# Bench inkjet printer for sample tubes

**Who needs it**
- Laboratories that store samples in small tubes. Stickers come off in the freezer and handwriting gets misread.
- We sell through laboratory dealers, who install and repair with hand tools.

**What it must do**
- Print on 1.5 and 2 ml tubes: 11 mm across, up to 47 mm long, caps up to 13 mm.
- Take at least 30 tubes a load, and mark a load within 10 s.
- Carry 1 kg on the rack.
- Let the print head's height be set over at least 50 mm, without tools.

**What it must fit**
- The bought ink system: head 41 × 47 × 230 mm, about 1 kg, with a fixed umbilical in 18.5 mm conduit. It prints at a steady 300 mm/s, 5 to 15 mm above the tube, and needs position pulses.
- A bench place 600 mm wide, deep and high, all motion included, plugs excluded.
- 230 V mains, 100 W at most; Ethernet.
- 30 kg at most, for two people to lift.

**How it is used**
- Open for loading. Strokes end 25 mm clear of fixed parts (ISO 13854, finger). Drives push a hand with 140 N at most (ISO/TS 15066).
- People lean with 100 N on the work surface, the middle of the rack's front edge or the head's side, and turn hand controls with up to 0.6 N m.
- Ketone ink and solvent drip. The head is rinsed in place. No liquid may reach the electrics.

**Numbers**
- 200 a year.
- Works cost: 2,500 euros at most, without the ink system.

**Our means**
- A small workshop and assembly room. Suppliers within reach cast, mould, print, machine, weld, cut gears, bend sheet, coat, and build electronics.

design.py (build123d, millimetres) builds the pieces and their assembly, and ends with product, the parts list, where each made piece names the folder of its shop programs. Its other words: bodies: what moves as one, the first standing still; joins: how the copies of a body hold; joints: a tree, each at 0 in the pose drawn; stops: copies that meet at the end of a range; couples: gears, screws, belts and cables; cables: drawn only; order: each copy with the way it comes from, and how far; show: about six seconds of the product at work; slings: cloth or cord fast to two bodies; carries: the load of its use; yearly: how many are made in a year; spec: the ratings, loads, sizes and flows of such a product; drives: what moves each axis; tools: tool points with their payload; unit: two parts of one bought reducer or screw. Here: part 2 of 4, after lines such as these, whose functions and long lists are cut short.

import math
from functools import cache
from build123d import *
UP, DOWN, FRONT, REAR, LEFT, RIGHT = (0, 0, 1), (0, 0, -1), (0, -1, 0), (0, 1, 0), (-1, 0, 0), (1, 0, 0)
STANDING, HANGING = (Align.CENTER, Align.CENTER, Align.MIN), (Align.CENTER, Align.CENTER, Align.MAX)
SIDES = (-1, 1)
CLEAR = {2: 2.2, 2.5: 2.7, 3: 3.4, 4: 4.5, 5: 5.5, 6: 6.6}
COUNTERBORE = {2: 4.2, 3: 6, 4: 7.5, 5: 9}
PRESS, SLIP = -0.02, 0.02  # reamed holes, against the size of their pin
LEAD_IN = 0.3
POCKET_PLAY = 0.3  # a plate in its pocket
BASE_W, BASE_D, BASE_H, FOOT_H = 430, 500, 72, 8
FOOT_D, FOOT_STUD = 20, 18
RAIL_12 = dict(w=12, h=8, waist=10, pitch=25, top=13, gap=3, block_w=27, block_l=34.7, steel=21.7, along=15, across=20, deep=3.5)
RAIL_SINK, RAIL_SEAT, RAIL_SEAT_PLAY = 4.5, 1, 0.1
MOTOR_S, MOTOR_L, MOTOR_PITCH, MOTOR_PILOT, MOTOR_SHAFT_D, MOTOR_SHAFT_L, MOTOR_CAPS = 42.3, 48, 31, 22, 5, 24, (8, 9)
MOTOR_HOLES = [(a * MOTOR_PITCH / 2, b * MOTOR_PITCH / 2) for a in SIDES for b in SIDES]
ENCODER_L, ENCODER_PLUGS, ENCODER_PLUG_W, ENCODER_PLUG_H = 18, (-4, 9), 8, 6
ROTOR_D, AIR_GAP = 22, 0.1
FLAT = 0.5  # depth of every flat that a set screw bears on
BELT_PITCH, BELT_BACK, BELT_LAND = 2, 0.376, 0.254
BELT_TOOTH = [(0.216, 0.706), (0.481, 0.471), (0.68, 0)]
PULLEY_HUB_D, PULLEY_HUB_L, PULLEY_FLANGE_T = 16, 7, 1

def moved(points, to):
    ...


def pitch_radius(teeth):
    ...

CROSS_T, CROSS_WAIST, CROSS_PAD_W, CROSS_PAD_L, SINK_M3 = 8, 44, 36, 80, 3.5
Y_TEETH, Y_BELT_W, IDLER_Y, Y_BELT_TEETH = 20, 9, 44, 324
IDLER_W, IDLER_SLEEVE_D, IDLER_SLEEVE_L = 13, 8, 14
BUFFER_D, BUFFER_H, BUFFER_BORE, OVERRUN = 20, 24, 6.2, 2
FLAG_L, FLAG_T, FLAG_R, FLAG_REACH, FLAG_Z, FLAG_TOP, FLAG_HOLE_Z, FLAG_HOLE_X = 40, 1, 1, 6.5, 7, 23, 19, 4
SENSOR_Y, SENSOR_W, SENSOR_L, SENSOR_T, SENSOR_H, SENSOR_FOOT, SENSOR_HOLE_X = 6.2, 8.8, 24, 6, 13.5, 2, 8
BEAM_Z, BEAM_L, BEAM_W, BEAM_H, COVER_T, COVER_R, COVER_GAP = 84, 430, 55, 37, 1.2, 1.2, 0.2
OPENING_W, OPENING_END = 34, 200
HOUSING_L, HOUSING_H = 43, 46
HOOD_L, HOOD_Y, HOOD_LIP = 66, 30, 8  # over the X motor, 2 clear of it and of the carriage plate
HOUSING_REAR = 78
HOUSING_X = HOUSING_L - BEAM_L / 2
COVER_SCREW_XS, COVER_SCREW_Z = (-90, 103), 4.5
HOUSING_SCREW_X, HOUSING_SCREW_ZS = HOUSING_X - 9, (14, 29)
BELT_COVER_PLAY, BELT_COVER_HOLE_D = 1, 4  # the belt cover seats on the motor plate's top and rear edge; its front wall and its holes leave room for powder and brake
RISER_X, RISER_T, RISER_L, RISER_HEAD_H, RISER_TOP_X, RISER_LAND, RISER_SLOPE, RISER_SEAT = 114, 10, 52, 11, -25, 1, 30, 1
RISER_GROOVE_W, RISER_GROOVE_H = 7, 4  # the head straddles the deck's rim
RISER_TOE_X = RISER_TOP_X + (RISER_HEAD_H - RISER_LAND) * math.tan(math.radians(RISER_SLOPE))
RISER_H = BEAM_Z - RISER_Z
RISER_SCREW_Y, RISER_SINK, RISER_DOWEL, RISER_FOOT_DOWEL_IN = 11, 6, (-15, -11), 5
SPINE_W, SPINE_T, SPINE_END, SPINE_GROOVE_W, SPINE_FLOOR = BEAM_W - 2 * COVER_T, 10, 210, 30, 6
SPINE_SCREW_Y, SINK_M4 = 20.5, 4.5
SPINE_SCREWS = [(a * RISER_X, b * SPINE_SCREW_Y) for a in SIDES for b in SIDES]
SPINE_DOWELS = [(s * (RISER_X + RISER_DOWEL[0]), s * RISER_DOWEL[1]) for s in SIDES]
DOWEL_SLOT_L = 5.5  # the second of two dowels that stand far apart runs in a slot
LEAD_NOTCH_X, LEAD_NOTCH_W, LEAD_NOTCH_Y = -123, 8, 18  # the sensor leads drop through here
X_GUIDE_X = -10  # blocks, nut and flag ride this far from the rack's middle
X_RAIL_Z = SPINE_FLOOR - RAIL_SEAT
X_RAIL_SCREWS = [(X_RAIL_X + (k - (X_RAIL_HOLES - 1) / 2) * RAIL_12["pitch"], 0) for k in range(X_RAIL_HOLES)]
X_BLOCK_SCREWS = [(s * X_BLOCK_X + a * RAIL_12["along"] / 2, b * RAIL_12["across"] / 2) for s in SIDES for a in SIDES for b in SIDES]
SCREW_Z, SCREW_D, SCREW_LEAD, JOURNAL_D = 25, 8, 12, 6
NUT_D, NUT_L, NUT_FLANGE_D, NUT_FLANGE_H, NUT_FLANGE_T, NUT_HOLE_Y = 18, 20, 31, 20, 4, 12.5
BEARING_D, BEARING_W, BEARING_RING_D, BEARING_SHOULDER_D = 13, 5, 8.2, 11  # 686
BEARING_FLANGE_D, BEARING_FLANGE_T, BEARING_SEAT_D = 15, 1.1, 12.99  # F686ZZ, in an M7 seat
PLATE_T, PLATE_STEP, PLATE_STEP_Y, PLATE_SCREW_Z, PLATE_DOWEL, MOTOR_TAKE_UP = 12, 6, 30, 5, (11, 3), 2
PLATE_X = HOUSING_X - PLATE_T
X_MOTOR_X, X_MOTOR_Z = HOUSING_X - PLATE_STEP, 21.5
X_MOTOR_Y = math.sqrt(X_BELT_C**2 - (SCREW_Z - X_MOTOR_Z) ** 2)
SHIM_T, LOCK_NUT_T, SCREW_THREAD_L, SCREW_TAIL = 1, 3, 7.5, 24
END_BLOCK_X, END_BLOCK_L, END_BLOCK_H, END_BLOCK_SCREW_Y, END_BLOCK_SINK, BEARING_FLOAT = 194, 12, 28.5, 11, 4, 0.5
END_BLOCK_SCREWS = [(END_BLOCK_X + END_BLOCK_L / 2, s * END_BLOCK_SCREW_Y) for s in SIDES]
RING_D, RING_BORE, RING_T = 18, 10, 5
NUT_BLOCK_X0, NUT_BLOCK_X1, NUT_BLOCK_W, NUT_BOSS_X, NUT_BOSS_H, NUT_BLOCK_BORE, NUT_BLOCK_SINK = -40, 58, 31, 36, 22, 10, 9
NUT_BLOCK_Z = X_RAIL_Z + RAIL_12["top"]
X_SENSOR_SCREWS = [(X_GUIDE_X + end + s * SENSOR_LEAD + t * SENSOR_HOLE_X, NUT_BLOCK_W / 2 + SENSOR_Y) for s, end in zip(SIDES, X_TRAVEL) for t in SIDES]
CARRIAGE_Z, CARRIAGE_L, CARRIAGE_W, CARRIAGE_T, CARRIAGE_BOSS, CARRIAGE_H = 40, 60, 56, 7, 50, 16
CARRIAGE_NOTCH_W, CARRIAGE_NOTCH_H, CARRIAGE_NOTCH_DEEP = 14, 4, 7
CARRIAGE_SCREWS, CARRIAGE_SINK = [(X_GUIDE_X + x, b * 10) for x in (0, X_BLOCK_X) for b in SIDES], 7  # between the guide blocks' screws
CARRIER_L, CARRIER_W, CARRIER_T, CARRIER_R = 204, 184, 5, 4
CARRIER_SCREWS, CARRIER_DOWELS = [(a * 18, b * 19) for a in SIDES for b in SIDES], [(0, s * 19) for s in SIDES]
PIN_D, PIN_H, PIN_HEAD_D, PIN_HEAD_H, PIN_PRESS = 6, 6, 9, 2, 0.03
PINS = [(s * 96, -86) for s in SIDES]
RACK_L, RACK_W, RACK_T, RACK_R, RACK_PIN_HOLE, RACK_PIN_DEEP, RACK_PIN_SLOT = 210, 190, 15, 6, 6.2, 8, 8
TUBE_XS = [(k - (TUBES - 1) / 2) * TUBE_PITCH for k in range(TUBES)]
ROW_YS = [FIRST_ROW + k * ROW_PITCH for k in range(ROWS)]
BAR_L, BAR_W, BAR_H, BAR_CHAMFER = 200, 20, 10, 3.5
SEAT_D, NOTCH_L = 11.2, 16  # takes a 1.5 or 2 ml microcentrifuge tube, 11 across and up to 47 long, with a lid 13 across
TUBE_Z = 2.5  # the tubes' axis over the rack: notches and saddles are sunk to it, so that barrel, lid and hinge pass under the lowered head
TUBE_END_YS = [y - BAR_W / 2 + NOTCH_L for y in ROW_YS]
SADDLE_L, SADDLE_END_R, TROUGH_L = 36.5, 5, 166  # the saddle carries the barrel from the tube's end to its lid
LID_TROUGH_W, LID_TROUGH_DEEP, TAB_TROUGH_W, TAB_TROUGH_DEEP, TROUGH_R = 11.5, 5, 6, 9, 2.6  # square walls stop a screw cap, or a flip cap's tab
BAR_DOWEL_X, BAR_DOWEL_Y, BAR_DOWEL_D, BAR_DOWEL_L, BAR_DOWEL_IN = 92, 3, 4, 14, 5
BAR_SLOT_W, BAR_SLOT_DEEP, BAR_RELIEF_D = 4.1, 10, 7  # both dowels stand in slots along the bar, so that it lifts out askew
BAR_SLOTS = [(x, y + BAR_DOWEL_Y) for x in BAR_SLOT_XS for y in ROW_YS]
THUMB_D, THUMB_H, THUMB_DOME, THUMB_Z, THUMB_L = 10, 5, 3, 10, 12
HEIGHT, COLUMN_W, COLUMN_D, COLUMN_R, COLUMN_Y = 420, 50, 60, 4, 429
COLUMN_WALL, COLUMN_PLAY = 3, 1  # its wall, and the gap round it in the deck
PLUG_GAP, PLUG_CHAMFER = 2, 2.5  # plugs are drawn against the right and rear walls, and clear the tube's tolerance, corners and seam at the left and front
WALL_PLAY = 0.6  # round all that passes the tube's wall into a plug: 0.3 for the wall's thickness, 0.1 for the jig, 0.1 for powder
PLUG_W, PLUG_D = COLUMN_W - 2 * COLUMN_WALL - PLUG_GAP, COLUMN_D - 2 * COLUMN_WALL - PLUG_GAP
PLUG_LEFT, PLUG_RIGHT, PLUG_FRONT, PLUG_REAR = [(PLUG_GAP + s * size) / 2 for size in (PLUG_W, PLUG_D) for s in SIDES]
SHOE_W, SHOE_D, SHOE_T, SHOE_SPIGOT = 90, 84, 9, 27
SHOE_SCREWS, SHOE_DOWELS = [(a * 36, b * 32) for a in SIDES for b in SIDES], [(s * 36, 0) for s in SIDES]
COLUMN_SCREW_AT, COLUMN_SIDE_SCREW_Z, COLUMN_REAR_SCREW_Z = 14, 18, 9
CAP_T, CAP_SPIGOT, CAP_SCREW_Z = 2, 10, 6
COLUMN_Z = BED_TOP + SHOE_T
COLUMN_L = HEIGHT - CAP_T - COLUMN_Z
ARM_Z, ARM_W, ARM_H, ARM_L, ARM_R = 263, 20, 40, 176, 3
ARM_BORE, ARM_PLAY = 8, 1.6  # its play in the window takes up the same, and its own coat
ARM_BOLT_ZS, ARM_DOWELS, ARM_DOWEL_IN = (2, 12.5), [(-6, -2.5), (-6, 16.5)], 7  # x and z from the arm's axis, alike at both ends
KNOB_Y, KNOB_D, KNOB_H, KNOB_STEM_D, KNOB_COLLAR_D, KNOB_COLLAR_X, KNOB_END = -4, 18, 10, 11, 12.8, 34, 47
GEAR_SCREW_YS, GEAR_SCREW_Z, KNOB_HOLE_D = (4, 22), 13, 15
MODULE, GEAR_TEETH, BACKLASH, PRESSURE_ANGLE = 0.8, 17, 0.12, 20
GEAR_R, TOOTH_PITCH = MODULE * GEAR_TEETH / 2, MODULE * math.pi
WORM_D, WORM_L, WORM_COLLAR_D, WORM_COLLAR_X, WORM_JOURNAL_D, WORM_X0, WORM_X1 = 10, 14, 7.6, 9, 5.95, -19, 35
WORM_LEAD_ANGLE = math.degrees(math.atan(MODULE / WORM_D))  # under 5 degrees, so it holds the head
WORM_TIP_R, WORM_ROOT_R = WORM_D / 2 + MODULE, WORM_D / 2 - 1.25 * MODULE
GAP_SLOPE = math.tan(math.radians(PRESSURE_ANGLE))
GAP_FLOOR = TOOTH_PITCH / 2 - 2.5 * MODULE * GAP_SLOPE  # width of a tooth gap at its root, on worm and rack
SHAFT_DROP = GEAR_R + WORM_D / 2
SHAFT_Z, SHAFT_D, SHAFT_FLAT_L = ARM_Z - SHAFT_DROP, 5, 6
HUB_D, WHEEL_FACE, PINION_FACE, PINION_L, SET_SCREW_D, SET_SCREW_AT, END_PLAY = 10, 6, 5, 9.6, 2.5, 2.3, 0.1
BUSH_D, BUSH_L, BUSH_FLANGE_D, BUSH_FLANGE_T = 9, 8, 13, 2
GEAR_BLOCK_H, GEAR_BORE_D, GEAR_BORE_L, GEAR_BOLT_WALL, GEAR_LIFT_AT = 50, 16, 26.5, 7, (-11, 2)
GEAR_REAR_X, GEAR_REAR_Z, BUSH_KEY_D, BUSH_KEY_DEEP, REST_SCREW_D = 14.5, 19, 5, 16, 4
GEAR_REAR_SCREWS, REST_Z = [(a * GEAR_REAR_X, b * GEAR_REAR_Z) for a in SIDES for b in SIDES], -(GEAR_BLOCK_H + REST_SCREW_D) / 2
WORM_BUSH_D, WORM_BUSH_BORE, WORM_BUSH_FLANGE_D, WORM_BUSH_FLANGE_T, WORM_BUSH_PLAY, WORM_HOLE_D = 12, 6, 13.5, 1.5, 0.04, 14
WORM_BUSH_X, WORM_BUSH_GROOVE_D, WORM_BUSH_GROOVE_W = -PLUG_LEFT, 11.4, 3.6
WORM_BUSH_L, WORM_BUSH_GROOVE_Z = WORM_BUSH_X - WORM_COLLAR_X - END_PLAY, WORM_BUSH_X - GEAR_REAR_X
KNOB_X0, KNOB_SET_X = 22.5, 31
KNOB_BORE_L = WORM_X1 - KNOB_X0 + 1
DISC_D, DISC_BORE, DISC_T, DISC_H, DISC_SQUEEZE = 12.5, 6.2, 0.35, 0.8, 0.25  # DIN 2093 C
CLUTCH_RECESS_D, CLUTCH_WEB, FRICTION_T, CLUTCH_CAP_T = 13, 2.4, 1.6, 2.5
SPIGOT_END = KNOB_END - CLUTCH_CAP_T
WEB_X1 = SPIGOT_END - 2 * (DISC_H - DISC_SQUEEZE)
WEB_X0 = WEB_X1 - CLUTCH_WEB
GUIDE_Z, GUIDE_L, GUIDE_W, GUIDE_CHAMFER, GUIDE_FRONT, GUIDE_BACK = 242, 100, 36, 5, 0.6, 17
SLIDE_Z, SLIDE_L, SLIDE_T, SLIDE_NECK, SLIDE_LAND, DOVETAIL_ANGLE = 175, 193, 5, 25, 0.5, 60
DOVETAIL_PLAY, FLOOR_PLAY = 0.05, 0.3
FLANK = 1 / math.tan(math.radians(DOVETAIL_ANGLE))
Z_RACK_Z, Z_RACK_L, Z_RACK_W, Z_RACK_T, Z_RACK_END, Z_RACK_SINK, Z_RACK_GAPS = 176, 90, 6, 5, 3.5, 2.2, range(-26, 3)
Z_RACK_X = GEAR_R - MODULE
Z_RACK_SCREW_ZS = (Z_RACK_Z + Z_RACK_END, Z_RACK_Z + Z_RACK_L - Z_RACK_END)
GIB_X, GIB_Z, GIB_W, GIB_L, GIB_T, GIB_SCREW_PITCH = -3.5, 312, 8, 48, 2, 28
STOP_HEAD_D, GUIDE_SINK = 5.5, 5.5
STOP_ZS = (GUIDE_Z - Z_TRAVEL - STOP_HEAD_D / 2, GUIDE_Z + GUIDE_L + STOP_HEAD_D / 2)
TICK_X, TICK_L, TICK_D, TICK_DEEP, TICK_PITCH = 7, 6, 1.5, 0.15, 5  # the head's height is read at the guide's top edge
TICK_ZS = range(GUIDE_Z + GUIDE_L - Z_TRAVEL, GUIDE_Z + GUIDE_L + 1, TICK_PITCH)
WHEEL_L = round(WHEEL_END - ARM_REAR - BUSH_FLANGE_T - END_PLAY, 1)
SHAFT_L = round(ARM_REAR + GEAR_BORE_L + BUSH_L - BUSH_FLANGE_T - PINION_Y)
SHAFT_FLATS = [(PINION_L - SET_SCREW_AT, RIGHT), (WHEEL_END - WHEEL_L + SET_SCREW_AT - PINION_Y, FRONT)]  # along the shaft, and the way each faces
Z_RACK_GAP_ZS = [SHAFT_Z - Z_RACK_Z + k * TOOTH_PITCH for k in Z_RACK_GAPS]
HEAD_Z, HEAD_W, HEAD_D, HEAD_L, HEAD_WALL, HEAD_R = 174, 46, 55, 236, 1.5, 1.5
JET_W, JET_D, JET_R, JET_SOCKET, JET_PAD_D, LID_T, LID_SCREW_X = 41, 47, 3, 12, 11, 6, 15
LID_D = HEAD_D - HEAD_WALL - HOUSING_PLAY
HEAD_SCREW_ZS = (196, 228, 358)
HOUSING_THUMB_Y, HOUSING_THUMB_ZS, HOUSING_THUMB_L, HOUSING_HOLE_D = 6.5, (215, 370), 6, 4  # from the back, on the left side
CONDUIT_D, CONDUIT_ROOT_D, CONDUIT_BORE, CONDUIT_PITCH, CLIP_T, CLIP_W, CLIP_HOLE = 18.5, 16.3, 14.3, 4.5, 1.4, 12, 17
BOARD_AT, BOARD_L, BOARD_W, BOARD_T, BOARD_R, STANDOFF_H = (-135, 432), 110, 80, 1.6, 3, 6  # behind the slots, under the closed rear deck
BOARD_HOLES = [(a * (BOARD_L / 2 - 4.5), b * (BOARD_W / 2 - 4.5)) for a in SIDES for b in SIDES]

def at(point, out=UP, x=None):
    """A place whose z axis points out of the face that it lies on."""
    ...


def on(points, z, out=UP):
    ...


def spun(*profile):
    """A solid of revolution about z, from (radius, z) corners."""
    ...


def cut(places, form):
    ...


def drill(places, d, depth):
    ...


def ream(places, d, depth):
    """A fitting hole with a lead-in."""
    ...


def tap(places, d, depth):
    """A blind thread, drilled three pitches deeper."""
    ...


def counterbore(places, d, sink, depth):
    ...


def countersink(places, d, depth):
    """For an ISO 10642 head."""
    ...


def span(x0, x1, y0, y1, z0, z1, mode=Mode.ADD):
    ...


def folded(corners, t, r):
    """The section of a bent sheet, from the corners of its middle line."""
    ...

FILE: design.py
def make_riser():
    half, neck = RISER_T / 2, RISER_H - RISER_HEAD_H
    with BuildPart() as riser:
        with BuildSketch(Plane.XZ):
            Polygon((-half, 0), (half, 0), (half, RISER_H), (RISER_TOP_X, RISER_H), (RISER_TOP_X, RISER_H - RISER_LAND), (RISER_TOE_X, neck), (-half, neck), align=None)
        extrude(amount=RISER_L / 2, both=True)
        span(-half - RISER_GROOVE_W, -half, -RISER_L / 2, RISER_L / 2, neck, neck + RISER_GROOVE_H, Mode.SUBTRACT)
        counterbore(on([(0, s * RISER_SCREW_Y) for s in SIDES], RISER_H), 4, RISER_SINK, RISER_H)
        tap(on([(0, s * SPINE_SCREW_Y) for s in SIDES], RISER_H), 4, 12)
        ream(on([RISER_DOWEL], RISER_H), 3 + PRESS, RISER_HEAD_H)
        ream(on([(0, 0)], 0, DOWN), 3 + SLIP, RISER_FOOT_DOWEL_IN + 2)
    return riser.part


# Beam
def make_spine():
    with BuildPart() as spine:
        span(HOUSING_X, SPINE_END, -SPINE_W / 2, SPINE_W / 2, 0, SPINE_T)
        span(HOUSING_X, SPINE_END, -SPINE_GROOVE_W / 2, SPINE_GROOVE_W / 2, SPINE_FLOOR, SPINE_T, Mode.SUBTRACT)
        seat = (RAIL_12["w"] + RAIL_SEAT_PLAY) / 2
        span(HOUSING_X, SPINE_END, -seat, seat, X_RAIL_Z, SPINE_T, Mode.SUBTRACT)
        with BuildSketch():
            with Locations((LEAD_NOTCH_X, LEAD_NOTCH_Y + SPINE_T)):
                RectangleRounded(LEAD_NOTCH_W, 2 * SPINE_T, 3.5)
        extrude(amount=SPINE_T, mode=Mode.SUBTRACT)
        drill(on(X_RAIL_SCREWS + END_BLOCK_SCREWS + X_SENSOR_SCREWS, SPINE_T), 3, SPINE_T)
        counterbore(on(SPINE_SCREWS, SPINE_T), 4, SINK_M4, SPINE_T)
        ream(on(SPINE_DOWELS[:1], 0, DOWN), 3 + SLIP, SPINE_FLOOR)
        with BuildSketch():
            with Locations(SPINE_DOWELS[1]):
                SlotOverall(DOWEL_SLOT_L, 3 + 2 * SLIP)
        extrude(amount=SPINE_FLOOR, mode=Mode.SUBTRACT)
        tap([at((x, s * SPINE_W / 2, COVER_SCREW_Z), (0, s, 0)) for x in COVER_SCREW_XS for s in SIDES], 3, 6)
        tap([at((HOUSING_X, s * SPINE_SCREW_Y, PLATE_SCREW_Z), LEFT) for s in SIDES], 4, 10)
        ream([at((HOUSING_X, s * PLATE_DOWEL[0], PLATE_DOWEL[1]), LEFT) for s in SIDES], 3 + PRESS, 7)
    return spine.part


def make_motor_plate():  # carries the X motor and the screw's fixed bearings; drawn lying, its x along the base's depth
    y0, y1, top = BELT_COVER_PLAY - SPINE_W / 2, HOUSING_REAR - COVER_T, HOUSING_H - COVER_T
    with BuildPart() as plate:
        with BuildSketch() as outline:
            Polygon((y0, 0), (y1, 0), (y1, top), (y0, top), align=None)
            fillet(outline.vertices().group_by(Axis.Y)[-1], COVER_R + 0.3)
            with Locations((X_MOTOR_Y, X_MOTOR_Z)):  # NEMA 17 face, slotted to tighten the belt
                SlotCenterToCenter(MOTOR_TAKE_UP, MOTOR_PILOT + 0.2, mode=Mode.SUBTRACT)
                with Locations(*MOTOR_HOLES):
                    SlotCenterToCenter(MOTOR_TAKE_UP, CLEAR[3], mode=Mode.SUBTRACT)
        extrude(amount=PLATE_T)
        span(PLATE_STEP_Y, y1, 0, top, PLATE_T - PLATE_STEP, PLATE_T, Mode.SUBTRACT)
        drill(on([(0, SCREW_Z)], PLATE_T), BEARING_SEAT_D, PLATE_T)
        drill([at((0, SCREW_Z, PLATE_T)), at((0, SCREW_Z, 0), DOWN)], BEARING_FLANGE_D + 0.5, BEARING_FLANGE_T)
        drill(on([(s * SPINE_SCREW_Y, PLATE_SCREW_Z) for s in SIDES], PLATE_T), CLEAR[4], PLATE_T)
        ream(on([(s * PLATE_DOWEL[0], PLATE_DOWEL[1]) for s in SIDES], PLATE_T), 3 + SLIP, PLATE_T)
        tap([at((y1, z, HOUSING_SCREW_X - PLATE_X), RIGHT) for z in HOUSING_SCREW_ZS], 3, 6)
    return plate.part


def make_end_block():  # holds the screw's floating bearing; drawn lying, the bearing on top
    half, axis = (SPINE_GROOVE_W - RAIL_SEAT_PLAY) / 2, SCREW_Z - SPINE_FLOOR
    with BuildPart() as block:
        span(-half, half, 0, END_BLOCK_H, 0, END_BLOCK_L)
        drill(on([(0, axis)], END_BLOCK_L), BEARING_SHOULDER_D, END_BLOCK_L)
        ream(on([(0, axis)], END_BLOCK_L), BEARING_D, BEARING_W + BEARING_FLOAT)
        counterbore([at((s * END_BLOCK_SCREW_Y, END_BLOCK_H, END_BLOCK_L / 2), REAR) for s in SIDES], 3, END_BLOCK_SINK, END_BLOCK_H)
    return block.part


def make_stop_ring():
    with BuildPart() as ring:
        with BuildSketch():
            Circle(RING_D / 2)
            Circle(RING_BORE / 2, mode=Mode.SUBTRACT)
        extrude(amount=RING_T)
    return ring.part


def make_nut_block():  # measured from midway between the tops of the two guide blocks
    half, axis, top = NUT_BLOCK_W / 2, SCREW_Z - NUT_BLOCK_Z, CARRIAGE_Z - NUT_BLOCK_Z
    with BuildPart() as block:
        span(NUT_BLOCK_X0, NUT_BLOCK_X1, -half, half, 0, axis + NUT_BOSS_H / 2)
        span(-X_GUIDE_X - CARRIAGE_L / 2, -X_GUIDE_X + CARRIAGE_L / 2, -half, half, 0, top)
        span(NUT_BOSS_X, NUT_BLOCK_X1, -half, half, axis - NUT_BOSS_H / 2, 0)
        drill([at((NUT_BLOCK_X1, 0, axis), RIGHT)], NUT_BLOCK_BORE, NUT_BLOCK_X1 - NUT_BLOCK_X0)
        ream([at((NUT_BLOCK_X1, 0, axis), RIGHT)], NUT_D + SLIP, NUT_L + 0.5)
        tap([at((NUT_BLOCK_X1, s * NUT_HOLE_Y, axis), RIGHT) for s in SIDES], 3, 7)
        counterbore(on(X_BLOCK_SCREWS, top), 3, NUT_BLOCK_SINK, top)
        tap(on(moved(CARRIAGE_SCREWS, (-X_GUIDE_X, 0)), top), 4, 8.5)
        tap([at((s * FLAG_HOLE_X, half, SPINE_T + FLAG_HOLE_Z - NUT_BLOCK_Z), REAR) for s in SIDES], 3, 6)
    return block.part


def folded_cover(length, y0, y1, height):
    """A top with two long walls and one end wall between them; open at x = 0 and underneath."""
    t, bend, top = COVER_T, COVER_R + COVER_T, height - COVER_T / 2
    with BuildPart() as cover:
        with BuildSketch(Plane.YZ):
            add(folded([(y0 + t / 2, 0), (y0 + t / 2, top), (y1 - t / 2, top), (y1 - t / 2, 0)], t, COVER_R))
        extrude(amount=length - bend)
        with BuildSketch(Plane.XZ.offset(-y0 - bend)):
            add(folded([(length - 2 * bend, top), (length - t / 2, top), (length - t / 2, 0)], t, COVER_R))
        extrude(amount=y0 - y1 + 2 * bend)
        span(0, length, y0, y0 + t, 0, height - bend)
        span(0, length, y1 - t, y1, 0, height - bend)
        span(length - t, length, y0 + t + COVER_GAP, y1 - t - COVER_GAP, 0, height - bend)
    return cover.part


def make_beam_cover():
    with BuildPart() as cover:
        add(folded_cover(BEAM_L - HOUSING_L, -BEAM_W / 2, BEAM_W / 2, BEAM_H))
        with BuildSketch(Plane.XY.offset(BEAM_H)):
            RectangleRounded(2 * (OPENING_END - HOUSING_X), OPENING_W, 3)
        extrude(amount=-COVER_T, mode=Mode.SUBTRACT)
        drill([at((x - HOUSING_X, s * BEAM_W / 2, COVER_SCREW_Z), (0, s, 0)) for x in COVER_SCREW_XS for s in SIDES], CLEAR[3], COVER_T)
    return cover.part


def make_belt_cover():  # its roof runs on as a hood over the X motor, turned down in front and open at the back but for a drip edge
    with BuildPart() as cover:
        add(folded_cover(HOUSING_L, -HOUSING_REAR, BEAM_W / 2, HOUSING_H))
        add(TURNED * folded_cover(HOOD_L, HOOD_Y, HOUSING_REAR, HOUSING_H))
        span(-HOOD_L, 0, -HOUSING_REAR, -HOOD_Y - COVER_T, 0, HOUSING_H - HOOD_LIP, Mode.SUBTRACT)
        span(-COVER_GAP, 0, -HOOD_Y - COVER_R - COVER_T, -HOOD_Y, 0, HOUSING_H, Mode.SUBTRACT)
        drill([at((HOUSING_X - HOUSING_SCREW_X, -HOUSING_REAR, z), FRONT) for z in HOUSING_SCREW_ZS], BELT_COVER_HOLE_D, COVER_T)
    return cover.part


# Carriage and rack
def make_carriage_plate():
    with BuildPart() as plate:
        with BuildSketch():
            RectangleRounded(CARRIAGE_L, CARRIAGE_W, 2)
        extrude(amount=CARRIAGE_T)
        with BuildSketch():
            RectangleRounded(CARRIAGE_BOSS, CARRIAGE_BOSS, 2)
        extrude(amount=CARRIAGE_H)
        with BuildSketch():
            with Locations((0, -CARRIAGE_W / 2)):
                RectangleRounded(CARRIAGE_NOTCH_W, 2 * CARRIAGE_NOTCH_DEEP, 3)
        extrude(amount=CARRIAGE_NOTCH_H, mode=Mode.SUBTRACT)
        counterbore(on(CARRIAGE_SCREWS, CARRIAGE_H), 4, CARRIAGE_SINK, CARRIAGE_H)
        tap(on(CARRIER_SCREWS, CARRIAGE_H), 4, 8.5)
        ream(on(CARRIER_DOWELS, CARRIAGE_H), 3 + PRESS, CARRIAGE_H)
    return plate.part


def make_carrier():
    with BuildPart() as carrier:
        with BuildSketch():
            RectangleRounded(CARRIER_L, CARRIER_W, CARRIER_R)
        extrude(amount=CARRIER_T)
        countersink(on(CARRIER_SCREWS, CARRIER_T), 4, CARRIER_T)
        ream(on(CARRIER_DOWELS, 0, DOWN), 3 + SLIP, CARRIER_T)
        ream(on(PINS, 0, DOWN), PIN_D, CARRIER_T)
    return carrier.part


def make_locating_pin():
    r, head, top = (PIN_D + PIN_PRESS) / 2, PIN_HEAD_D / 2, CARRIER_T + PIN_H
    with BuildPart() as pin:
        add(spun((0, -PIN_HEAD_H), (head - LEAD_IN, -PIN_HEAD_H), (head, LEAD_IN - PIN_HEAD_H), (head, 0), (r, 0), (r, top - 1.5), (r - 0.8, top), (0, top)))
    return pin.part


def make_tube_rack():
    r, length = SEAT_D / 2, SADDLE_L + LID_TROUGH_W / 2
    with BuildPart() as saddle:  # from the lid's trough to the back of the notch
        with BuildSketch() as half:
            Polygon((0, SADDLE_END_R), (0, -length), (r, -length), (r, SADDLE_END_R), align=None)
            fillet(half.vertices().group_by(Axis.X)[-1], SADDLE_END_R)
        revolve(axis=Axis.Y)
    with BuildPart() as rack:
        with BuildSketch():
            RectangleRounded(RACK_L, RACK_W, RACK_R)
        extrude(amount=RACK_T)
        for width, deep in ((LID_TROUGH_W, LID_TROUGH_DEEP), (TAB_TROUGH_W, TAB_TROUGH_DEEP)):
            with BuildSketch(Plane.XY.offset(RACK_T)):
                with Locations(*[(0, y - SADDLE_L - width / 2) for y in TUBE_END_YS]):
                    RectangleRounded(TROUGH_L, width, TROUGH_R)
            extrude(amount=-deep, mode=Mode.SUBTRACT)
        cut([Location((x, y, RACK_T + TUBE_Z), (0, -90, 0)) for x in TUBE_XS for y in TUBE_END_YS], saddle.part)
        drill(on(BAR_SLOTS, 0, DOWN), BAR_RELIEF_D, RACK_T - BAR_SLOT_DEEP)
        with BuildSketch(Plane.XY.offset(RACK_T)):
            with Locations(*BAR_SLOTS):
                SlotOverall(DOWEL_SLOT_L, BAR_SLOT_W)
        extrude(amount=-BAR_SLOT_DEEP, mode=Mode.SUBTRACT)
        chamfer(rack.edges(Select.LAST).group_by(Axis.Z)[-1], LEAD_IN)
        tap([at((RACK_L / 2, y + BAR_DOWEL_Y, THUMB_Z), RIGHT) for y in ROW_YS], 3, THUMB_L)
        with BuildSketch():  # one hole and one slot for the carrier's pins
            with Locations(PINS[0]):
                Circle(RACK_PIN_HOLE / 2)
            with Locations(PINS[1]):
                SlotOverall(RACK_PIN_SLOT, RACK_PIN_HOLE)
        extrude(amount=RACK_PIN_DEEP, mode=Mode.SUBTRACT)
    return rack.part


def make_row_bar():
    with BuildPart() as bar:
        Box(BAR_L, BAR_W, BAR_H, align=STANDING)
        chamfer(bar.edges().filter_by(Axis.X).group_by(Axis.Z)[-1].sort_by(Axis.Y)[0], BAR_CHAMFER)
        with BuildSketch(Plane.XZ.offset(BAR_W / 2)):
            with Locations(*[(x, TUBE_Z + BAR_H / 2) for x in TUBE_XS]):
                SlotCenterToCenter(BAR_H, SEAT_D, rotation=90)
        extrude(amount=-NOTCH_L, mode=Mode.SUBTRACT)
        ream(on([(s * BAR_DOWEL_X, BAR_DOWEL_Y) for s in SIDES], 0, DOWN), BAR_DOWEL_D + PRESS, BAR_DOWEL_IN + 1)
    return bar.part


# Column and arm
def plug(side=1):
    """The section that goes into the column's bore; side -1 for a piece that is drawn upside down."""
    with BuildSketch() as section:
        with Locations((side * PLUG_GAP / 2, PLUG_GAP / 2)):
            Rectangle(PLUG_W, PLUG_D)
        chamfer(section.vertices(), PLUG_CHAMFER)
    return section.sketch


def column_screws(right, rear, z):
    """Two places on a right face and two on a rear face, over the height z of the column's foot."""
    return [place for s in SIDES for place in (at((right, s * COLUMN_SCREW_AT, z + COLUMN_SIDE_SCREW_Z), RIGHT), at((s * COLUMN_SCREW_AT, rear, z + COLUMN_REAR_SCREW_Z), REAR))]


def wall_hole(d):
    """The hole in the column's wall for a shank or a head of this diameter."""
    return d + 2 * WALL_PLAY


def spigoted(w, d, r, t, spigot, side=1):
    """A plate with a spigot for the column's bore."""
    with BuildPart() as plate:
        with BuildSketch():
            RectangleRounded(w, d, r)
        extrude(amount=t)
        with BuildSketch():
            add(plug(side))
        extrude(amount=t + spigot)
        chamfer(plate.edges().group_by(Axis.Z)[-1], 0.8)
    return plate.part


def make_column_shoe():
    with BuildPart() as shoe:
        add(spigoted(SHOE_W, SHOE_D, 5, SHOE_T, SHOE_SPIGOT))
        drill(on(SHOE_SCREWS, SHOE_T), CLEAR[6], SHOE_T)
        ream(on(SHOE_DOWELS, 0, DOWN), 4 + SLIP, SHOE_T)
        tap(column_screws(PLUG_RIGHT, PLUG_REAR, SHOE_T), 5, 11)
    return shoe.part


def make_column_cap():  # drawn upside down
    with BuildPart() as cap:
        add(spigoted(COLUMN_W, COLUMN_D, COLUMN_R, CAP_T, CAP_SPIGOT, side=-1))
        tap([at((0, PLUG_REAR, CAP_T + CAP_SCREW_Z), REAR)], 3, 6)
    return cap.part


def make_column():  # the tube's seam lies in the left wall
    arm, right, rear = ARM_Z - COLUMN_Z, COLUMN_W / 2, COLUMN_D / 2
    with BuildPart() as column:
        with BuildSketch():
            RectangleRounded(COLUMN_W, COLUMN_D, COLUMN_R)
            RectangleRounded(COLUMN_W - 2 * COLUMN_WALL, COLUMN_D - 2 * COLUMN_WALL, COLUMN_R - COLUMN_WALL, mode=Mode.SUBTRACT)
        extrude(amount=COLUMN_L)
        with BuildSketch(Plane.XZ.offset(COLUMN_D / 2)):
            with Locations((0, arm)):
                RectangleRounded(ARM_W + ARM_PLAY, ARM_H + ARM_PLAY, ARM_R + ARM_PLAY / 2)
        extrude(amount=-COLUMN_WALL, mode=Mode.SUBTRACT)
        drill([at((right, KNOB_Y, arm), RIGHT)], KNOB_HOLE_D, COLUMN_WALL)  # the worm bush's flange passes it
        drill([at((right, y, arm + GEAR_SCREW_Z), RIGHT) for y in GEAR_SCREW_YS], wall_hole(3), COLUMN_WALL)
        drill(column_screws(right, rear, 0), wall_hole(5), COLUMN_WALL)
        drill([at((0, rear, arm + z), REAR) for z in ARM_BOLT_ZS], wall_hole(HEADS["ISO4762"][5][0]), COLUMN_WALL)  # way in for the arm's bolts
        drill([at((s * GEAR_REAR_X, rear, arm), REAR) for s in SIDES], BUSH_KEY_D, COLUMN_WALL)  # way in for the worm bushes' set screws
        drill([at((x, rear, arm + z), REAR) for x, z in GEAR_REAR_SCREWS], wall_hole(4), COLUMN_WALL)
        drill([at((0, rear, arm + REST_Z), REAR)], REST_SCREW_D, COLUMN_WALL)  # the gear block is let down onto this screw
        drill([at((0, rear, COLUMN_L - CAP_SCREW_Z), REAR)], wall_hole(3), COLUMN_WALL)
    return column.part


def make_gear_block():  # ties the arm to the column and houses the worm gear; measured from the axes of column and arm
    seat = WORM_BUSH_X - WORM_BUSH_FLANGE_T
    with BuildPart() as block:
        with BuildSketch():
            add(plug())
        extrude(amount=GEAR_BLOCK_H / 2, both=True)
        chamfer(block.edges().group_by(Axis.Z)[0], 0.8)
        drill([at((0, PLUG_FRONT, -SHAFT_DROP), FRONT)], GEAR_BORE_D, GEAR_BORE_L)
        drill([at((0, PLUG_FRONT, -SHAFT_DROP), FRONT)], BUSH_D, PLUG_D)  # a bush behind the wheel keeps it in mesh
        for s, face in zip(SIDES, (PLUG_LEFT, PLUG_RIGHT)):
            drill([at((face, KNOB_Y, 0), (s, 0, 0))], WORM_HOLE_D, abs(face) - seat)
        ream([at((seat, KNOB_Y, 0), RIGHT)], WORM_BUSH_D, PLUG_W)
        drill([at((s * GEAR_REAR_X, PLUG_REAR, 0), REAR) for s in SIDES], 3, PLUG_REAR - KNOB_Y)
        drill([at((s * GEAR_REAR_X, PLUG_REAR, 0), REAR) for s in SIDES], BUSH_KEY_D, BUSH_KEY_DEEP)
        counterbore([at((0, PLUG_REAR, z), REAR) for z in ARM_BOLT_ZS], 5, PLUG_D - GEAR_BOLT_WALL, PLUG_D)
        ream([at((x, PLUG_FRONT, z), FRONT) for x, z in ARM_DOWELS], 3 + SLIP, ARM_DOWEL_IN)
        tap([at((PLUG_RIGHT, y, GEAR_SCREW_Z), RIGHT) for y in GEAR_SCREW_YS], 3, 7)
        tap([at((x, PLUG_REAR, z), REAR) for x, z in GEAR_REAR_SCREWS], 4, 9)
        tap(on([GEAR_LIFT_AT], GEAR_BLOCK_H / 2), 6, 9)  # for the rod that lets it down the column and draws it out
    return block.part

def make_arm():  # a solid bar, drawn standing, its y upward in the product
    with BuildPart() as arm:
        with BuildSketch():
            RectangleRounded(ARM_W, ARM_H, ARM_R)
        extrude(amount=ARM_L)
        drill(on([(0, -SHAFT_DROP)], ARM_L), ARM_BORE, ARM_L)
        for z, out in ((0, DOWN), (ARM_L, UP)):
            ream(on([(0, -SHAFT_DROP)], z, out), BUSH_D, BUSH_L)
            tap(on([(0, y) for y in ARM_BOLT_ZS], z, out), 5, 12)
            ream(on(ARM_DOWELS, z, out), 3 + PRESS, ARM_DOWEL_IN + 1)
    return arm.part


# Head setting
def gear_outline():
    """Involute teeth, the first one on +x."""
    alpha = math.radians(PRESSURE_ANGLE)
    base, tip, root = GEAR_R * math.cos(alpha), GEAR_R + MODULE, GEAR_R - 1.25 * MODULE

    def point(r, k, side):
        a = math.acos(min(base / r, 1))
        turn = 2 * math.pi * k / GEAR_TEETH + side * ((TOOTH_PITCH / 2 - BACKLASH) / (2 * GEAR_R) + math.tan(alpha) - alpha - math.tan(a) + a)
        return r * math.cos(turn), r * math.sin(turn)

    with BuildSketch() as outline:
        with BuildLine():
            for k in range(GEAR_TEETH):
                for side in SIDES:
                    Line(point(root, k, side), point(base, k, side))
                    ThreePointArc(*[point(r, k, side) for r in (base, GEAR_R + MODULE / 8, tip)])
                RadiusArc(point(tip, k, -1), point(tip, k, 1), -tip)
                RadiusArc(point(root, k, 1), point(root, k + 1, -1), -root)
        make_face()
    return outline.sketch


def geared_hub(face, length, helix):
    """Teeth from z = 0 to face, a hub beyond them, and a set screw on +x."""
    twist = math.degrees(face * math.tan(math.radians(helix)) / GEAR_R)
    with BuildPart() as gear:
        outline = gear_outline().face().rotate(Axis.Z, -twist / 2)
        add(Solid.extrude_linear_with_rotation(outline, (0, 0, 0), (0, 0, face), twist) if helix else Solid.extrude(outline, (0, 0, face)))
        with Locations((0, 0, face)):
            Cylinder(HUB_D / 2, length - face, align=STANDING)
        drill(on([(0, 0)], length), SHAFT_D + SLIP, length)
        drill([at((HUB_D / 2, 0, length - SET_SCREW_AT), RIGHT)], SET_SCREW_D, HUB_D / 2)
    return gear.part


def make_worm_wheel():
    return geared_hub(WHEEL_FACE, WHEEL_L, WORM_LEAD_ANGLE)


def make_pinion():
    return geared_hub(PINION_FACE, PINION_L, 0)


def make_worm():  # single start, right hand
    r, collar, over = WORM_JOURNAL_D / 2, WORM_COLLAR_D / 2, WORM_TIP_R + 0.3
    mouth = GAP_FLOOR / 2 + (over - WORM_ROOT_R) * GAP_SLOPE
    with BuildPart() as turn:
        with BuildSketch(Plane.XZ):
            Polygon((WORM_ROOT_R, -GAP_FLOOR / 2), (over, -mouth), (over, mouth), (WORM_ROOT_R, GAP_FLOOR / 2), align=None)
        sweep(path=Edge.make_helix(TOOTH_PITCH, TOOTH_PITCH, WORM_D / 2), is_frenet=True)
    with BuildPart() as worm:
        add(spun((0, WORM_X0), (r - 0.5, WORM_X0), (r, WORM_X0 + 0.5), (r, -WORM_COLLAR_X), (collar, -WORM_COLLAR_X), (collar, -WORM_L / 2), (WORM_TIP_R, -WORM_L / 2),
                 (WORM_TIP_R, WORM_L / 2), (collar, WORM_L / 2), (collar, WORM_COLLAR_X), (r, WORM_COLLAR_X), (r, WORM_X1 - 0.5), (r - 0.5, WORM_X1), (0, WORM_X1)))
        for k in range(-4, 4):
            cut([Location((0, 0, k * TOOTH_PITCH))], turn.part)
        span(WORM_BUSH_BORE / 2 - FLAT, r + 1, -r, r, KNOB_SET_X - SHAFT_FLAT_L / 2, KNOB_SET_X + SHAFT_FLAT_L / 2, Mode.SUBTRACT)
    return worm.part


def make_worm_bush():  # it slides in, and a set screw in its groove holds it
    r, bore, flange, t = (WORM_BUSH_D - WORM_BUSH_PLAY) / 2, WORM_BUSH_BORE / 2, WORM_BUSH_FLANGE_D / 2, WORM_BUSH_FLANGE_T
    with BuildPart() as bush:
        add(spun((bore, 0), (flange, 0), (flange, t), (r, t), (r, WORM_BUSH_L - 0.8), (r - 0.3, WORM_BUSH_L), (bore, WORM_BUSH_L)))
        cut([Pos(Z=WORM_BUSH_GROOVE_Z - WORM_BUSH_GROOVE_W / 2)], ring(WORM_BUSH_GROOVE_D, WORM_BUSH_FLANGE_D, WORM_BUSH_GROOVE_W))
    return bush.part


def make_knob_hub():  # the knob's stem, fast on the worm; its spigot carries the clutch
    stem, collar, spigot = KNOB_STEM_D / 2, KNOB_COLLAR_D / 2, WORM_JOURNAL_D / 2
    step, face, length = [x - KNOB_X0 for x in (KNOB_COLLAR_X, WEB_X0 - FRICTION_T, SPIGOT_END)]
    with BuildPart() as hub:
        add(spun((0, 0), (stem - LEAD_IN, 0), (stem, LEAD_IN), (stem, step), (collar, step + collar - stem), (collar, face), (spigot, face), (spigot, length - LEAD_IN), (spigot - LEAD_IN, length), (0, length)))
        drill(on([(0, 0)], 0, DOWN), WORM_BUSH_BORE, KNOB_BORE_L)
        drill(on([(0, 0)], length), 3, length - KNOB_BORE_L)
        drill([at((stem, 0, KNOB_SET_X - KNOB_X0), RIGHT)], SET_SCREW_D, stem)
    return hub.part


def make_knob():  # knurled; it drives the hub by friction alone
    r, x0 = KNOB_D / 2, KNOB_END - KNOB_H
    with BuildPart() as knob:
        add(spun((0, 0), (r - 1, 0), (r, 1), (r, KNOB_H - 1), (r - 1, KNOB_H), (0, KNOB_H)))
        drill(on([(0, 0)], KNOB_H), WORM_BUSH_BORE, KNOB_H)
        drill(on([(0, 0)], 0, DOWN), CLUTCH_RECESS_D, WEB_X0 - x0)
        drill(on([(0, 0)], KNOB_H), CLUTCH_RECESS_D, KNOB_END - WEB_X1)
    return knob.part


def make_arm_shaft():
    with BuildPart() as shaft:
        Cylinder(SHAFT_D / 2, SHAFT_L, align=STANDING)
        chamfer(shaft.edges().filter_by(GeomType.CIRCLE), LEAD_IN)
        for z, way in SHAFT_FLATS:
            with Locations(at(Vector(way) * (SHAFT_D / 2 - FLAT) + (0, 0, z), way, UP)):
                Box(SHAFT_FLAT_L, SHAFT_D, FLAT, align=STANDING, mode=Mode.SUBTRACT)
    return shaft.part


def make_z_guide():
    floor, half = SLIDE_T + FLOOR_PLAY, GUIDE_W / 2
    neck, toe = [SLIDE_NECK / 2 + DOVETAIL_PLAY + y * FLANK for y in (0, floor)]
    with BuildPart() as guide:
        span(-half, half, GUIDE_FRONT, GUIDE_BACK, 0, GUIDE_L)
        chamfer(guide.edges().filter_by(Axis.Z).group_by(Axis.Y)[-1], GUIDE_CHAMFER)
        with BuildSketch():
            Polygon((-neck, 0), (neck, 0), (toe, floor), (-toe, floor), align=None)
        extrude(amount=GUIDE_L, mode=Mode.SUBTRACT)
        span(Z_RACK_X - FLOOR_PLAY, Z_RACK_X + Z_RACK_W + FLOOR_PLAY, floor, floor + Z_RACK_T, 0, GUIDE_L, Mode.SUBTRACT)
        with BuildSketch(Plane.XZ.offset(-floor)):
            with Locations((GIB_X, GIB_Z - GUIDE_Z)):
                SlotOverall(GIB_L + POCKET_PLAY, GIB_W + POCKET_PLAY, rotation=90)
        extrude(amount=-GIB_T, mode=Mode.SUBTRACT)
        drill([at((0, GUIDE_BACK, SHAFT_Z - GUIDE_Z), REAR)], GEAR_BORE_D, GUIDE_BACK - floor)
        counterbore([at((0, floor, ARM_Z + z - GUIDE_Z), FRONT) for z in ARM_BOLT_ZS], 5, GUIDE_SINK, GUIDE_BACK)
        ream([at((x, GUIDE_BACK, ARM_Z + z - GUIDE_Z), REAR) for x, z in ARM_DOWELS], 3 + SLIP, GUIDE_BACK - floor)
        drill([at((GIB_X, GUIDE_BACK, GIB_Z - GUIDE_Z + s * GIB_SCREW_PITCH / 2), REAR) for s in SIDES], 3, GUIDE_BACK - floor)
    return guide.part


def make_gib():
    with BuildPart() as gib:
        with BuildSketch():
            SlotOverall(GIB_L, GIB_W)
        extrude(amount=GIB_T)
    return gib.part


def make_z_slide():
    neck, knee = SLIDE_NECK / 2, SLIDE_T - SLIDE_LAND
    toe = neck + knee * FLANK
    with BuildPart() as tick:
        with BuildSketch():
            SlotCenterToCenter(TICK_L, TICK_D)
            split(bisect_by=Plane.XZ)
        revolve(axis=Axis.X)
    with BuildPart() as slide:
        with BuildSketch():
            Polygon((-neck, 0), (neck, 0), (toe, knee), (toe, SLIDE_T), (-toe, SLIDE_T), (-toe, knee), align=None)
        extrude(amount=SLIDE_L)
        countersink([at((0, SLIDE_T, z - SLIDE_Z), REAR) for z in HEAD_SCREW_ZS], 4, SLIDE_T)
        drill([at((0, SLIDE_T, ARM_Z + z - SLIDE_Z), REAR) for z in ARM_BOLT_ZS], COUNTERBORE[5], SLIDE_T)  # way in for the guide's bolts
        drill([at((0, SLIDE_T, z - SLIDE_Z), REAR) for z in STOP_ZS], 3, SLIDE_T)
        drill([at((Z_RACK_X + Z_RACK_W / 2, SLIDE_T, z - SLIDE_Z), REAR) for z in Z_RACK_SCREW_ZS], 2, SLIDE_T)
        cut([Pos(TICK_X + TICK_L / 2, SLIDE_T + TICK_D / 2 - TICK_DEEP, z - SLIDE_Z) for z in TICK_ZS], tick.part)
    return slide.part


def make_z_rack():  # its teeth point to -x
    depth = 2.25 * MODULE
    mouth = GAP_FLOOR / 2 + depth * GAP_SLOPE
    with BuildPart() as rack:
        span(0, Z_RACK_W, 0, Z_RACK_T, 0, Z_RACK_L)
        with BuildSketch(Plane.XZ):
            with Locations(*[(0, z) for z in Z_RACK_GAP_ZS]):
                Polygon((0, -mouth), (depth, -GAP_FLOOR / 2), (depth, GAP_FLOOR / 2), (0, mouth), align=None)
        extrude(amount=-Z_RACK_T, mode=Mode.SUBTRACT)
        counterbore([at((Z_RACK_W / 2, Z_RACK_T, z - Z_RACK_Z), REAR) for z in Z_RACK_SCREW_ZS], 2, Z_RACK_SINK, Z_RACK_T)
    return rack.part


# Head
HOUSING_LINE = [(s * (HEAD_W - HEAD_WALL) / 2, z) for s, z in ((-1, HEAD_D), (-1, HEAD_WALL / 2), (1, HEAD_WALL / 2), (1, HEAD_D))]


# For a wash the rack is parked at the front right, and the ink cabinet's beaker stands on the deck under the head.
def make_head_housing():  # open at the back: with two thumb screws out it draws off forward for the wash, and the head stays put; drawn lying on its front
    with BuildPart() as housing:
        with BuildSketch(Plane.XZ):
            add(folded(HOUSING_LINE, HEAD_WALL, HEAD_R))
        extrude(amount=-HEAD_L)
        drill([at((HEAD_W / 2, z - HEAD_Z, HEAD_D - HOUSING_THUMB_Y), RIGHT) for z in HOUSING_THUMB_ZS], HOUSING_HOLE_D, HEAD_WALL)
    return housing.part


def make_head_lid():  # measured from the conduit's axis
    with BuildPart() as lid:
        with BuildSketch():
            with Locations((0, (HEAD_D - LID_D) / 2)):
                RectangleRounded(JET_W, LID_D, JET_R)  # its round corners lead the housing on
            with Locations((0, HEAD_D / 2)):  # open to the back, so that it goes on round the conduit
                SlotCenterToCenter(HEAD_D, CONDUIT_D + 1, rotation=90, mode=Mode.SUBTRACT)
        extrude(amount=LID_T)
        counterbore(on([(s * LID_SCREW_X, 0) for s in SIDES], LID_T), 3, SINK_M3, LID_T)
    return lid.part


def make_motion_board():
    with BuildPart() as board:
        with BuildSketch():
            RectangleRounded(BOARD_L, BOARD_W, BOARD_R)
        extrude(amount=BOARD_T)
        drill(on(BOARD_HOLES, BOARD_T), 3.2, BOARD_T)
    return board.part


# Standard parts
HEADS = {
    "ISO4762": {2: (3.8, 2), 2.5: (4.5, 2.5), 3: (5.5, 3), 4: (7, 4), 5: (8.5, 5), 6: (10, 6)},
    "ISO7380": {2.5: (4.7, 1.5), 3: (5.7, 1.65), 4: (7.6, 2.2), 5: (9.5, 2.75)},
    "ISO4017": {4: (7, 2.8)},
}
KEYS = {"ISO4762": {2: 1.5, 2.5: 2, 3: 2.5, 4: 3, 5: 4, 6: 5}, "ISO7380": {2.5: 1.5, 3: 2, 4: 2.5, 5: 3}, "ISO10642": {3: 2, 4: 2.5}, "ISO4026": {2.5: 1.3, 3: 1.5}}


@cache
def fastener(name):
    kind, size = name.split()
    d, length = map(float, size.lstrip("M").split("x"))
    r = d / 2
    with BuildPart() as part:
        if kind == "ISO2338":
            Cylinder(r, length, align=STANDING)
            chamfer(part.edges().filter_by(GeomType.CIRCLE), d / 10)
        else:
            Cylinder(r, length, align=HANGING)
            rim, top = HEADS.get(kind, {}).get(d, (0, 0))
            if kind == "ISO4762":
                Cylinder(rim / 2, top, align=STANDING)
                chamfer(part.edges().group_by(Axis.Z)[-1], d / 10)
            if kind == "ISO7380":
                with BuildSketch(Plane.XZ):
                    with BuildLine():
                        Polyline((0.45 * d, top), (0, top), (0, 0), (rim / 2, 0), (rim / 2, d / 8))
                        RadiusArc((rim / 2, d / 8), (0.45 * d, top), -rim / 2)
                    make_face()
                revolve(axis=Axis.Z)
            if kind == "ISO10642":
                Cone(r, 1.12 * d, 0.62 * d, align=HANGING)
            if kind == "ISO4017":
                add(hexagon(rim, 0, top))
            else:
                add(hexagon(KEYS[kind][d], top - 0.4 * d, top), mode=Mode.SUBTRACT)
    return part.part


def ring(bore, d, length):
    return spun((bore / 2, 0), (d / 2, 0), (d / 2, length), (bore / 2, length))


def hexagon(across, z0, z1):
    with BuildSketch(Plane.XY.offset(z0)) as section:
        RegularPolygon(across / 2, 6, major_radius=False)
    return extrude(section.sketch, amount=z1 - z0, mode=Mode.PRIVATE)


def make_nut(d, across, t):
    with BuildPart() as nut:
        add(hexagon(across, 0, t))
        drill(on([(0, 0)], t), d, t)
    return nut.part


def make_standoff(d):
    with BuildPart() as standoff:
        add(hexagon(d + 2.5, 0, STANDOFF_H))
        Cylinder(d / 2, STANDOFF_H, align=HANGING)
        drill(on([(0, 0)], STANDOFF_H), d, STANDOFF_H - 1)
    return standoff.part


def make_foot():
    r = FOOT_D / 2
    return spun((0, 0), (r - 1.5, 0), (r - 0.7, 0.8), (r, FOOT_H), (3, FOOT_H), (3, FOOT_H + FOOT_STUD), (0, FOOT_H + FOOT_STUD))


def make_buffer():  # its screw bears on the steel sleeve
    return ring(BUFFER_BORE, BUFFER_D, BUFFER_H)


def make_thumb_screw(length):
    with BuildPart() as screw:
        Cylinder(THUMB_D / 2, THUMB_H, align=STANDING)
        fillet(screw.edges().group_by(Axis.Z)[-1], THUMB_DOME)
        chamfer(screw.edges().group_by(Axis.Z)[0], 0.6)
        Cylinder(1.5, length, align=HANGING)
    return screw.part


def make_disc_spring():  # at its free height
    r, bore = DISC_D / 2, DISC_BORE / 2
    return spun((bore, 0), (r, DISC_H - DISC_T), (r, DISC_H), (bore, DISC_T))


def make_clutch_cap():
    with BuildPart() as cap:
        Cylinder(DISC_D / 2, CLUTCH_CAP_T, align=STANDING)
        countersink(on([(0, 0)], CLUTCH_CAP_T), 3, CLUTCH_CAP_T)
    return cap.part


def make_plain_bush():
    r, bore, flange, low = BUSH_D / 2, SHAFT_D / 2 + SLIP, BUSH_FLANGE_D / 2, BUSH_FLANGE_T - BUSH_L
    return spun((bore, low), (r - LEAD_IN, low), (r, low + 0.5), (r, 0), (flange, 0), (flange, BUSH_FLANGE_T), (bore, BUSH_FLANGE_T))


def rail_section(size, play):
    w, n, h = size["w"] / 2 + play, size["waist"] / 2 + play, size["h"]
    half = [(w, -play), (w, 0.45 * h), (n, 0.58 * h), (n, 0.68 * h), (w, 0.8 * h), (w, h + play)]
    with BuildSketch() as section:
        Polygon(*half, *[(-y, z) for y, z in half[::-1]], align=None)
    return section.sketch


def make_rail(size, length, holes):
    with BuildPart() as rail:
        with BuildSketch(Plane.YZ):
            add(rail_section(size, 0))
        extrude(amount=length / 2, both=True)
        counterbore(on([((k - (holes - 1) / 2) * size["pitch"], 0) for k in range(holes)], size["h"]), 3, RAIL_SINK, size["h"])
    return rail.part


def block_holes(size):
    return [(a * size["along"] / 2, b * size["across"] / 2) for a in SIDES for b in SIDES]


def make_rail_block(size):
    steel, length, half = size["steel"] / 2, size["block_l"] / 2, size["block_w"] / 2
    with BuildPart() as block:
        span(-steel, steel, -half, half, size["gap"], size["top"])
        span(-length, length, 0.5 - half, half - 0.5, size["gap"], size["top"] - 0.6)  # end caps with wipers
        with BuildSketch(Plane.YZ):
            add(rail_section(size, 0.03))
        extrude(amount=length, both=True, mode=Mode.SUBTRACT)
        drill(on(block_holes(size), size["top"]), 3, size["deep"])
    return block.part


def motor_slice(top, length):
    with BuildPart() as part:
        span(-MOTOR_S / 2, MOTOR_S / 2, -MOTOR_S / 2, MOTOR_S / 2, top - length, top)
        chamfer(part.edges().filter_by(Axis.Z), 4.5)
    return part.part


def make_motor_caps(socket):
    front, rear = MOTOR_CAPS
    with BuildPart() as caps:
        add(motor_slice(0, front))
        add(motor_slice(rear - MOTOR_L, rear))
        Cylinder(MOTOR_PILOT / 2, 2, align=STANDING)
        drill(on([(0, 0)], 2), MOTOR_SHAFT_D + 0.1, MOTOR_L + 1)
        drill(on(MOTOR_HOLES, 0), 3, 4.5)
        if socket:
            span(-6, 6, MOTOR_S / 2, MOTOR_S / 2 + ENCODER_PLUG_H + 1, -MOTOR_L, rear - MOTOR_L)
    return caps.part


def make_motor_stator():
    with BuildPart() as stator:
        add(motor_slice(-MOTOR_CAPS[0], MOTOR_L - sum(MOTOR_CAPS)))
        Hole(ROTOR_D / 2 + AIR_GAP)
    return stator.part


def make_motor_rotor():
    r, drum, front, rear = MOTOR_SHAFT_D / 2, ROTOR_D / 2, -MOTOR_CAPS[0] - 0.5, MOTOR_CAPS[1] - MOTOR_L + 0.5
    with BuildPart() as rotor:
        add(spun((0, 2 - MOTOR_L), (r, 2 - MOTOR_L), (r, rear), (drum, rear), (drum, front), (r, front), (r, MOTOR_SHAFT_L - LEAD_IN), (r - LEAD_IN, MOTOR_SHAFT_L), (0, MOTOR_SHAFT_L)))
        span(r - FLAT, r, -r, r, 4, MOTOR_SHAFT_L, Mode.SUBTRACT)
    return rotor.part


def make_encoder():  # the motor's rear cap, with the sockets for motor and encoder on its -y side
    with BuildPart() as cap:
        add(motor_slice(-MOTOR_L, ENCODER_L))
        for x in ENCODER_PLUGS:
            span(x - ENCODER_PLUG_W / 2, x + ENCODER_PLUG_W / 2, -MOTOR_S / 2 - ENCODER_PLUG_H, 0, -MOTOR_L - ENCODER_L, ENCODER_PLUG_W - MOTOR_L - ENCODER_L)
    return cap.part


def toothed_rim(teeth, z, face, flange_t):
    """The teeth of a GT2 pulley between two flanges, from z upward; a groove lies on +x."""
    r = pitch_radius(teeth) - BELT_LAND
    with BuildPart() as rim:
        with BuildSketch(Plane.XY.offset(z + flange_t)):
            Circle(r)
            with PolarLocations(r, teeth):
                Polygon((0.3, 0.72), (-0.45, 0.56), (-0.76, 0.25), (-0.76, -0.25), (-0.45, -0.56), (0.3, -0.72), align=None, mode=Mode.SUBTRACT)
        extrude(amount=face)
        with Locations((0, 0, z), (0, 0, z + flange_t + face)):
            Cylinder(round(r + 2), flange_t, align=STANDING)
    return rim.part


def make_pulley(teeth, belt_w):
    with BuildPart() as pulley:
        Cylinder(PULLEY_HUB_D / 2, PULLEY_HUB_L, align=STANDING)
        add(toothed_rim(teeth, PULLEY_HUB_L, belt_w + 1, PULLEY_FLANGE_T))
        Hole(MOTOR_SHAFT_D / 2)
        drill([at((PULLEY_HUB_D / 2, 0, PULLEY_HUB_L / 2), RIGHT)], 3, PULLEY_HUB_D / 2)
    return pulley.part


def make_idler():
    with BuildPart() as idler:
        add(toothed_rim(Y_TEETH, -IDLER_W / 2, Y_BELT_W + 1, (IDLER_W - Y_BELT_W - 1) / 2))
        Hole(IDLER_SLEEVE_D / 2 + SLIP)
    return idler.part


def on_belt(loop, s, h=0):
    """The point s along a belt from the top of its first pulley, h outside the pitch line."""
    r1, r2, c = pitch_radius(loop["first"]), pitch_radius(loop["second"]), loop["apart"]
    a = math.asin((r1 - r2) / c)
    run, wrap = c * math.cos(a), r2 * (math.pi - 2 * a)
    if s < run:
        return (r1 + h) * math.sin(a) + s * math.cos(a), (r1 + h) * math.cos(a) - s * math.sin(a)
    if s < run + wrap:
        t = math.pi / 2 - a - (s - run) / r2
        return c + (r2 + h) * math.cos(t), (r2 + h) * math.sin(t)
    s -= run + wrap
    if s < run:
        return c + (r2 + h) * math.sin(a) - s * math.cos(a), -(r2 + h) * math.cos(a) - s * math.sin(a)
    t = a - math.pi / 2 - (s - run) / r1
    return (r1 + h) * math.cos(t), (r1 + h) * math.sin(t)


def make_belt(loop):
    half = [(u, -BELT_LAND - depth) for u, depth in BELT_TOOTH]
    tooth = [(-u, h) for u, h in half[::-1]] + half
    r1, r2, c = pitch_radius(loop["first"]) + BELT_BACK, pitch_radius(loop["second"]) + BELT_BACK, loop["apart"]
    a = math.asin((r1 - r2) / c)
    (x1, y1), (x2, y2) = (r1 * math.sin(a), r1 * math.cos(a)), (c + r2 * math.sin(a), r2 * math.cos(a))
    with BuildPart() as belt:
        with BuildLine() as back:
            Line((x1, y1), (x2, y2))
            ThreePointArc((x2, y2), (c + r2, 0), (x2, -y2))
            Line((x2, -y2), (x1, -y1))
            ThreePointArc((x1, -y1), (-r1, 0), (x1, y1))
        teeth = Wire.make_polygon([on_belt(loop, (k + 0.5) * BELT_PITCH + u, h) for k in range(loop["teeth"]) for u, h in tooth])
        extrude(Face(back.wire(), [teeth]).moved(Pos(Z=-loop["width"] / 2)), amount=loop["width"], dir=UP)
    return belt.part


def tooth_ways(loop, place):
    """Where a belt tooth sits on each of its two pulleys, as directions from their axes."""
    on_second = (math.ceil(loop["apart"] / BELT_PITCH) + 0.5) * BELT_PITCH
    ways = Vector(on_belt(loop, (loop["teeth"] - 0.5) * BELT_PITCH)), Vector(on_belt(loop, on_second)) - (loop["apart"], 0)
    return [((place * Pos(way)).position - place.position).normalized() for way in ways]


def make_ball_screw():  # ends machined to order: journals, a fine thread and a seat for the pulley
    r, journal, seat, end = SCREW_D / 2, JOURNAL_D / 2, MOTOR_SHAFT_D / 2, END_BLOCK_X + BEARING_W + 1
    tail, step = PLATE_X - SCREW_TAIL, PLATE_X - SCREW_THREAD_L
    with BuildPart() as screw:
        add(spun((0, tail), (seat, tail), (seat, step), (journal, step), (journal, HOUSING_X), (r, HOUSING_X), (r, END_BLOCK_X), (journal, END_BLOCK_X),
                 (journal, end - 0.5), (journal - 0.5, end), (0, end)))
        span(seat - FLAT, seat, -seat, seat, tail, tail + PULLEY_HUB_L, Mode.SUBTRACT)
    return screw.part


def make_ball_nut():
    with BuildPart() as nut:
        with BuildSketch():
            Circle(NUT_FLANGE_D / 2)
            Rectangle(NUT_FLANGE_D, NUT_FLANGE_H, mode=Mode.INTERSECT)
        extrude(amount=NUT_FLANGE_T)
        Cylinder(NUT_D / 2, NUT_L, align=HANGING)
        Hole(SCREW_D / 2 + 0.03)
        drill(on([(s * NUT_HOLE_Y, 0) for s in SIDES], NUT_FLANGE_T), CLEAR[3], NUT_FLANGE_T)
    return nut.part


def make_sensor():  # its slot opens to -y
    half = SENSOR_W / 2
    with BuildPart() as sensor:
        span(-SENSOR_L / 2, SENSOR_L / 2, -half, half, 0, SENSOR_FOOT)
        span(-SENSOR_T / 2, SENSOR_T / 2, -half, half, 0, SENSOR_H)
        span(-SENSOR_T, SENSOR_T, -half, FLAG_REACH - SENSOR_Y + 1.2, FLAG_Z - 2, FLAG_Z + FLAG_T + 2, Mode.SUBTRACT)
        drill(on([(s * SENSOR_HOLE_X, 0) for s in SIDES], SENSOR_FOOT), 3.2, SENSOR_FOOT)
    return sensor.part
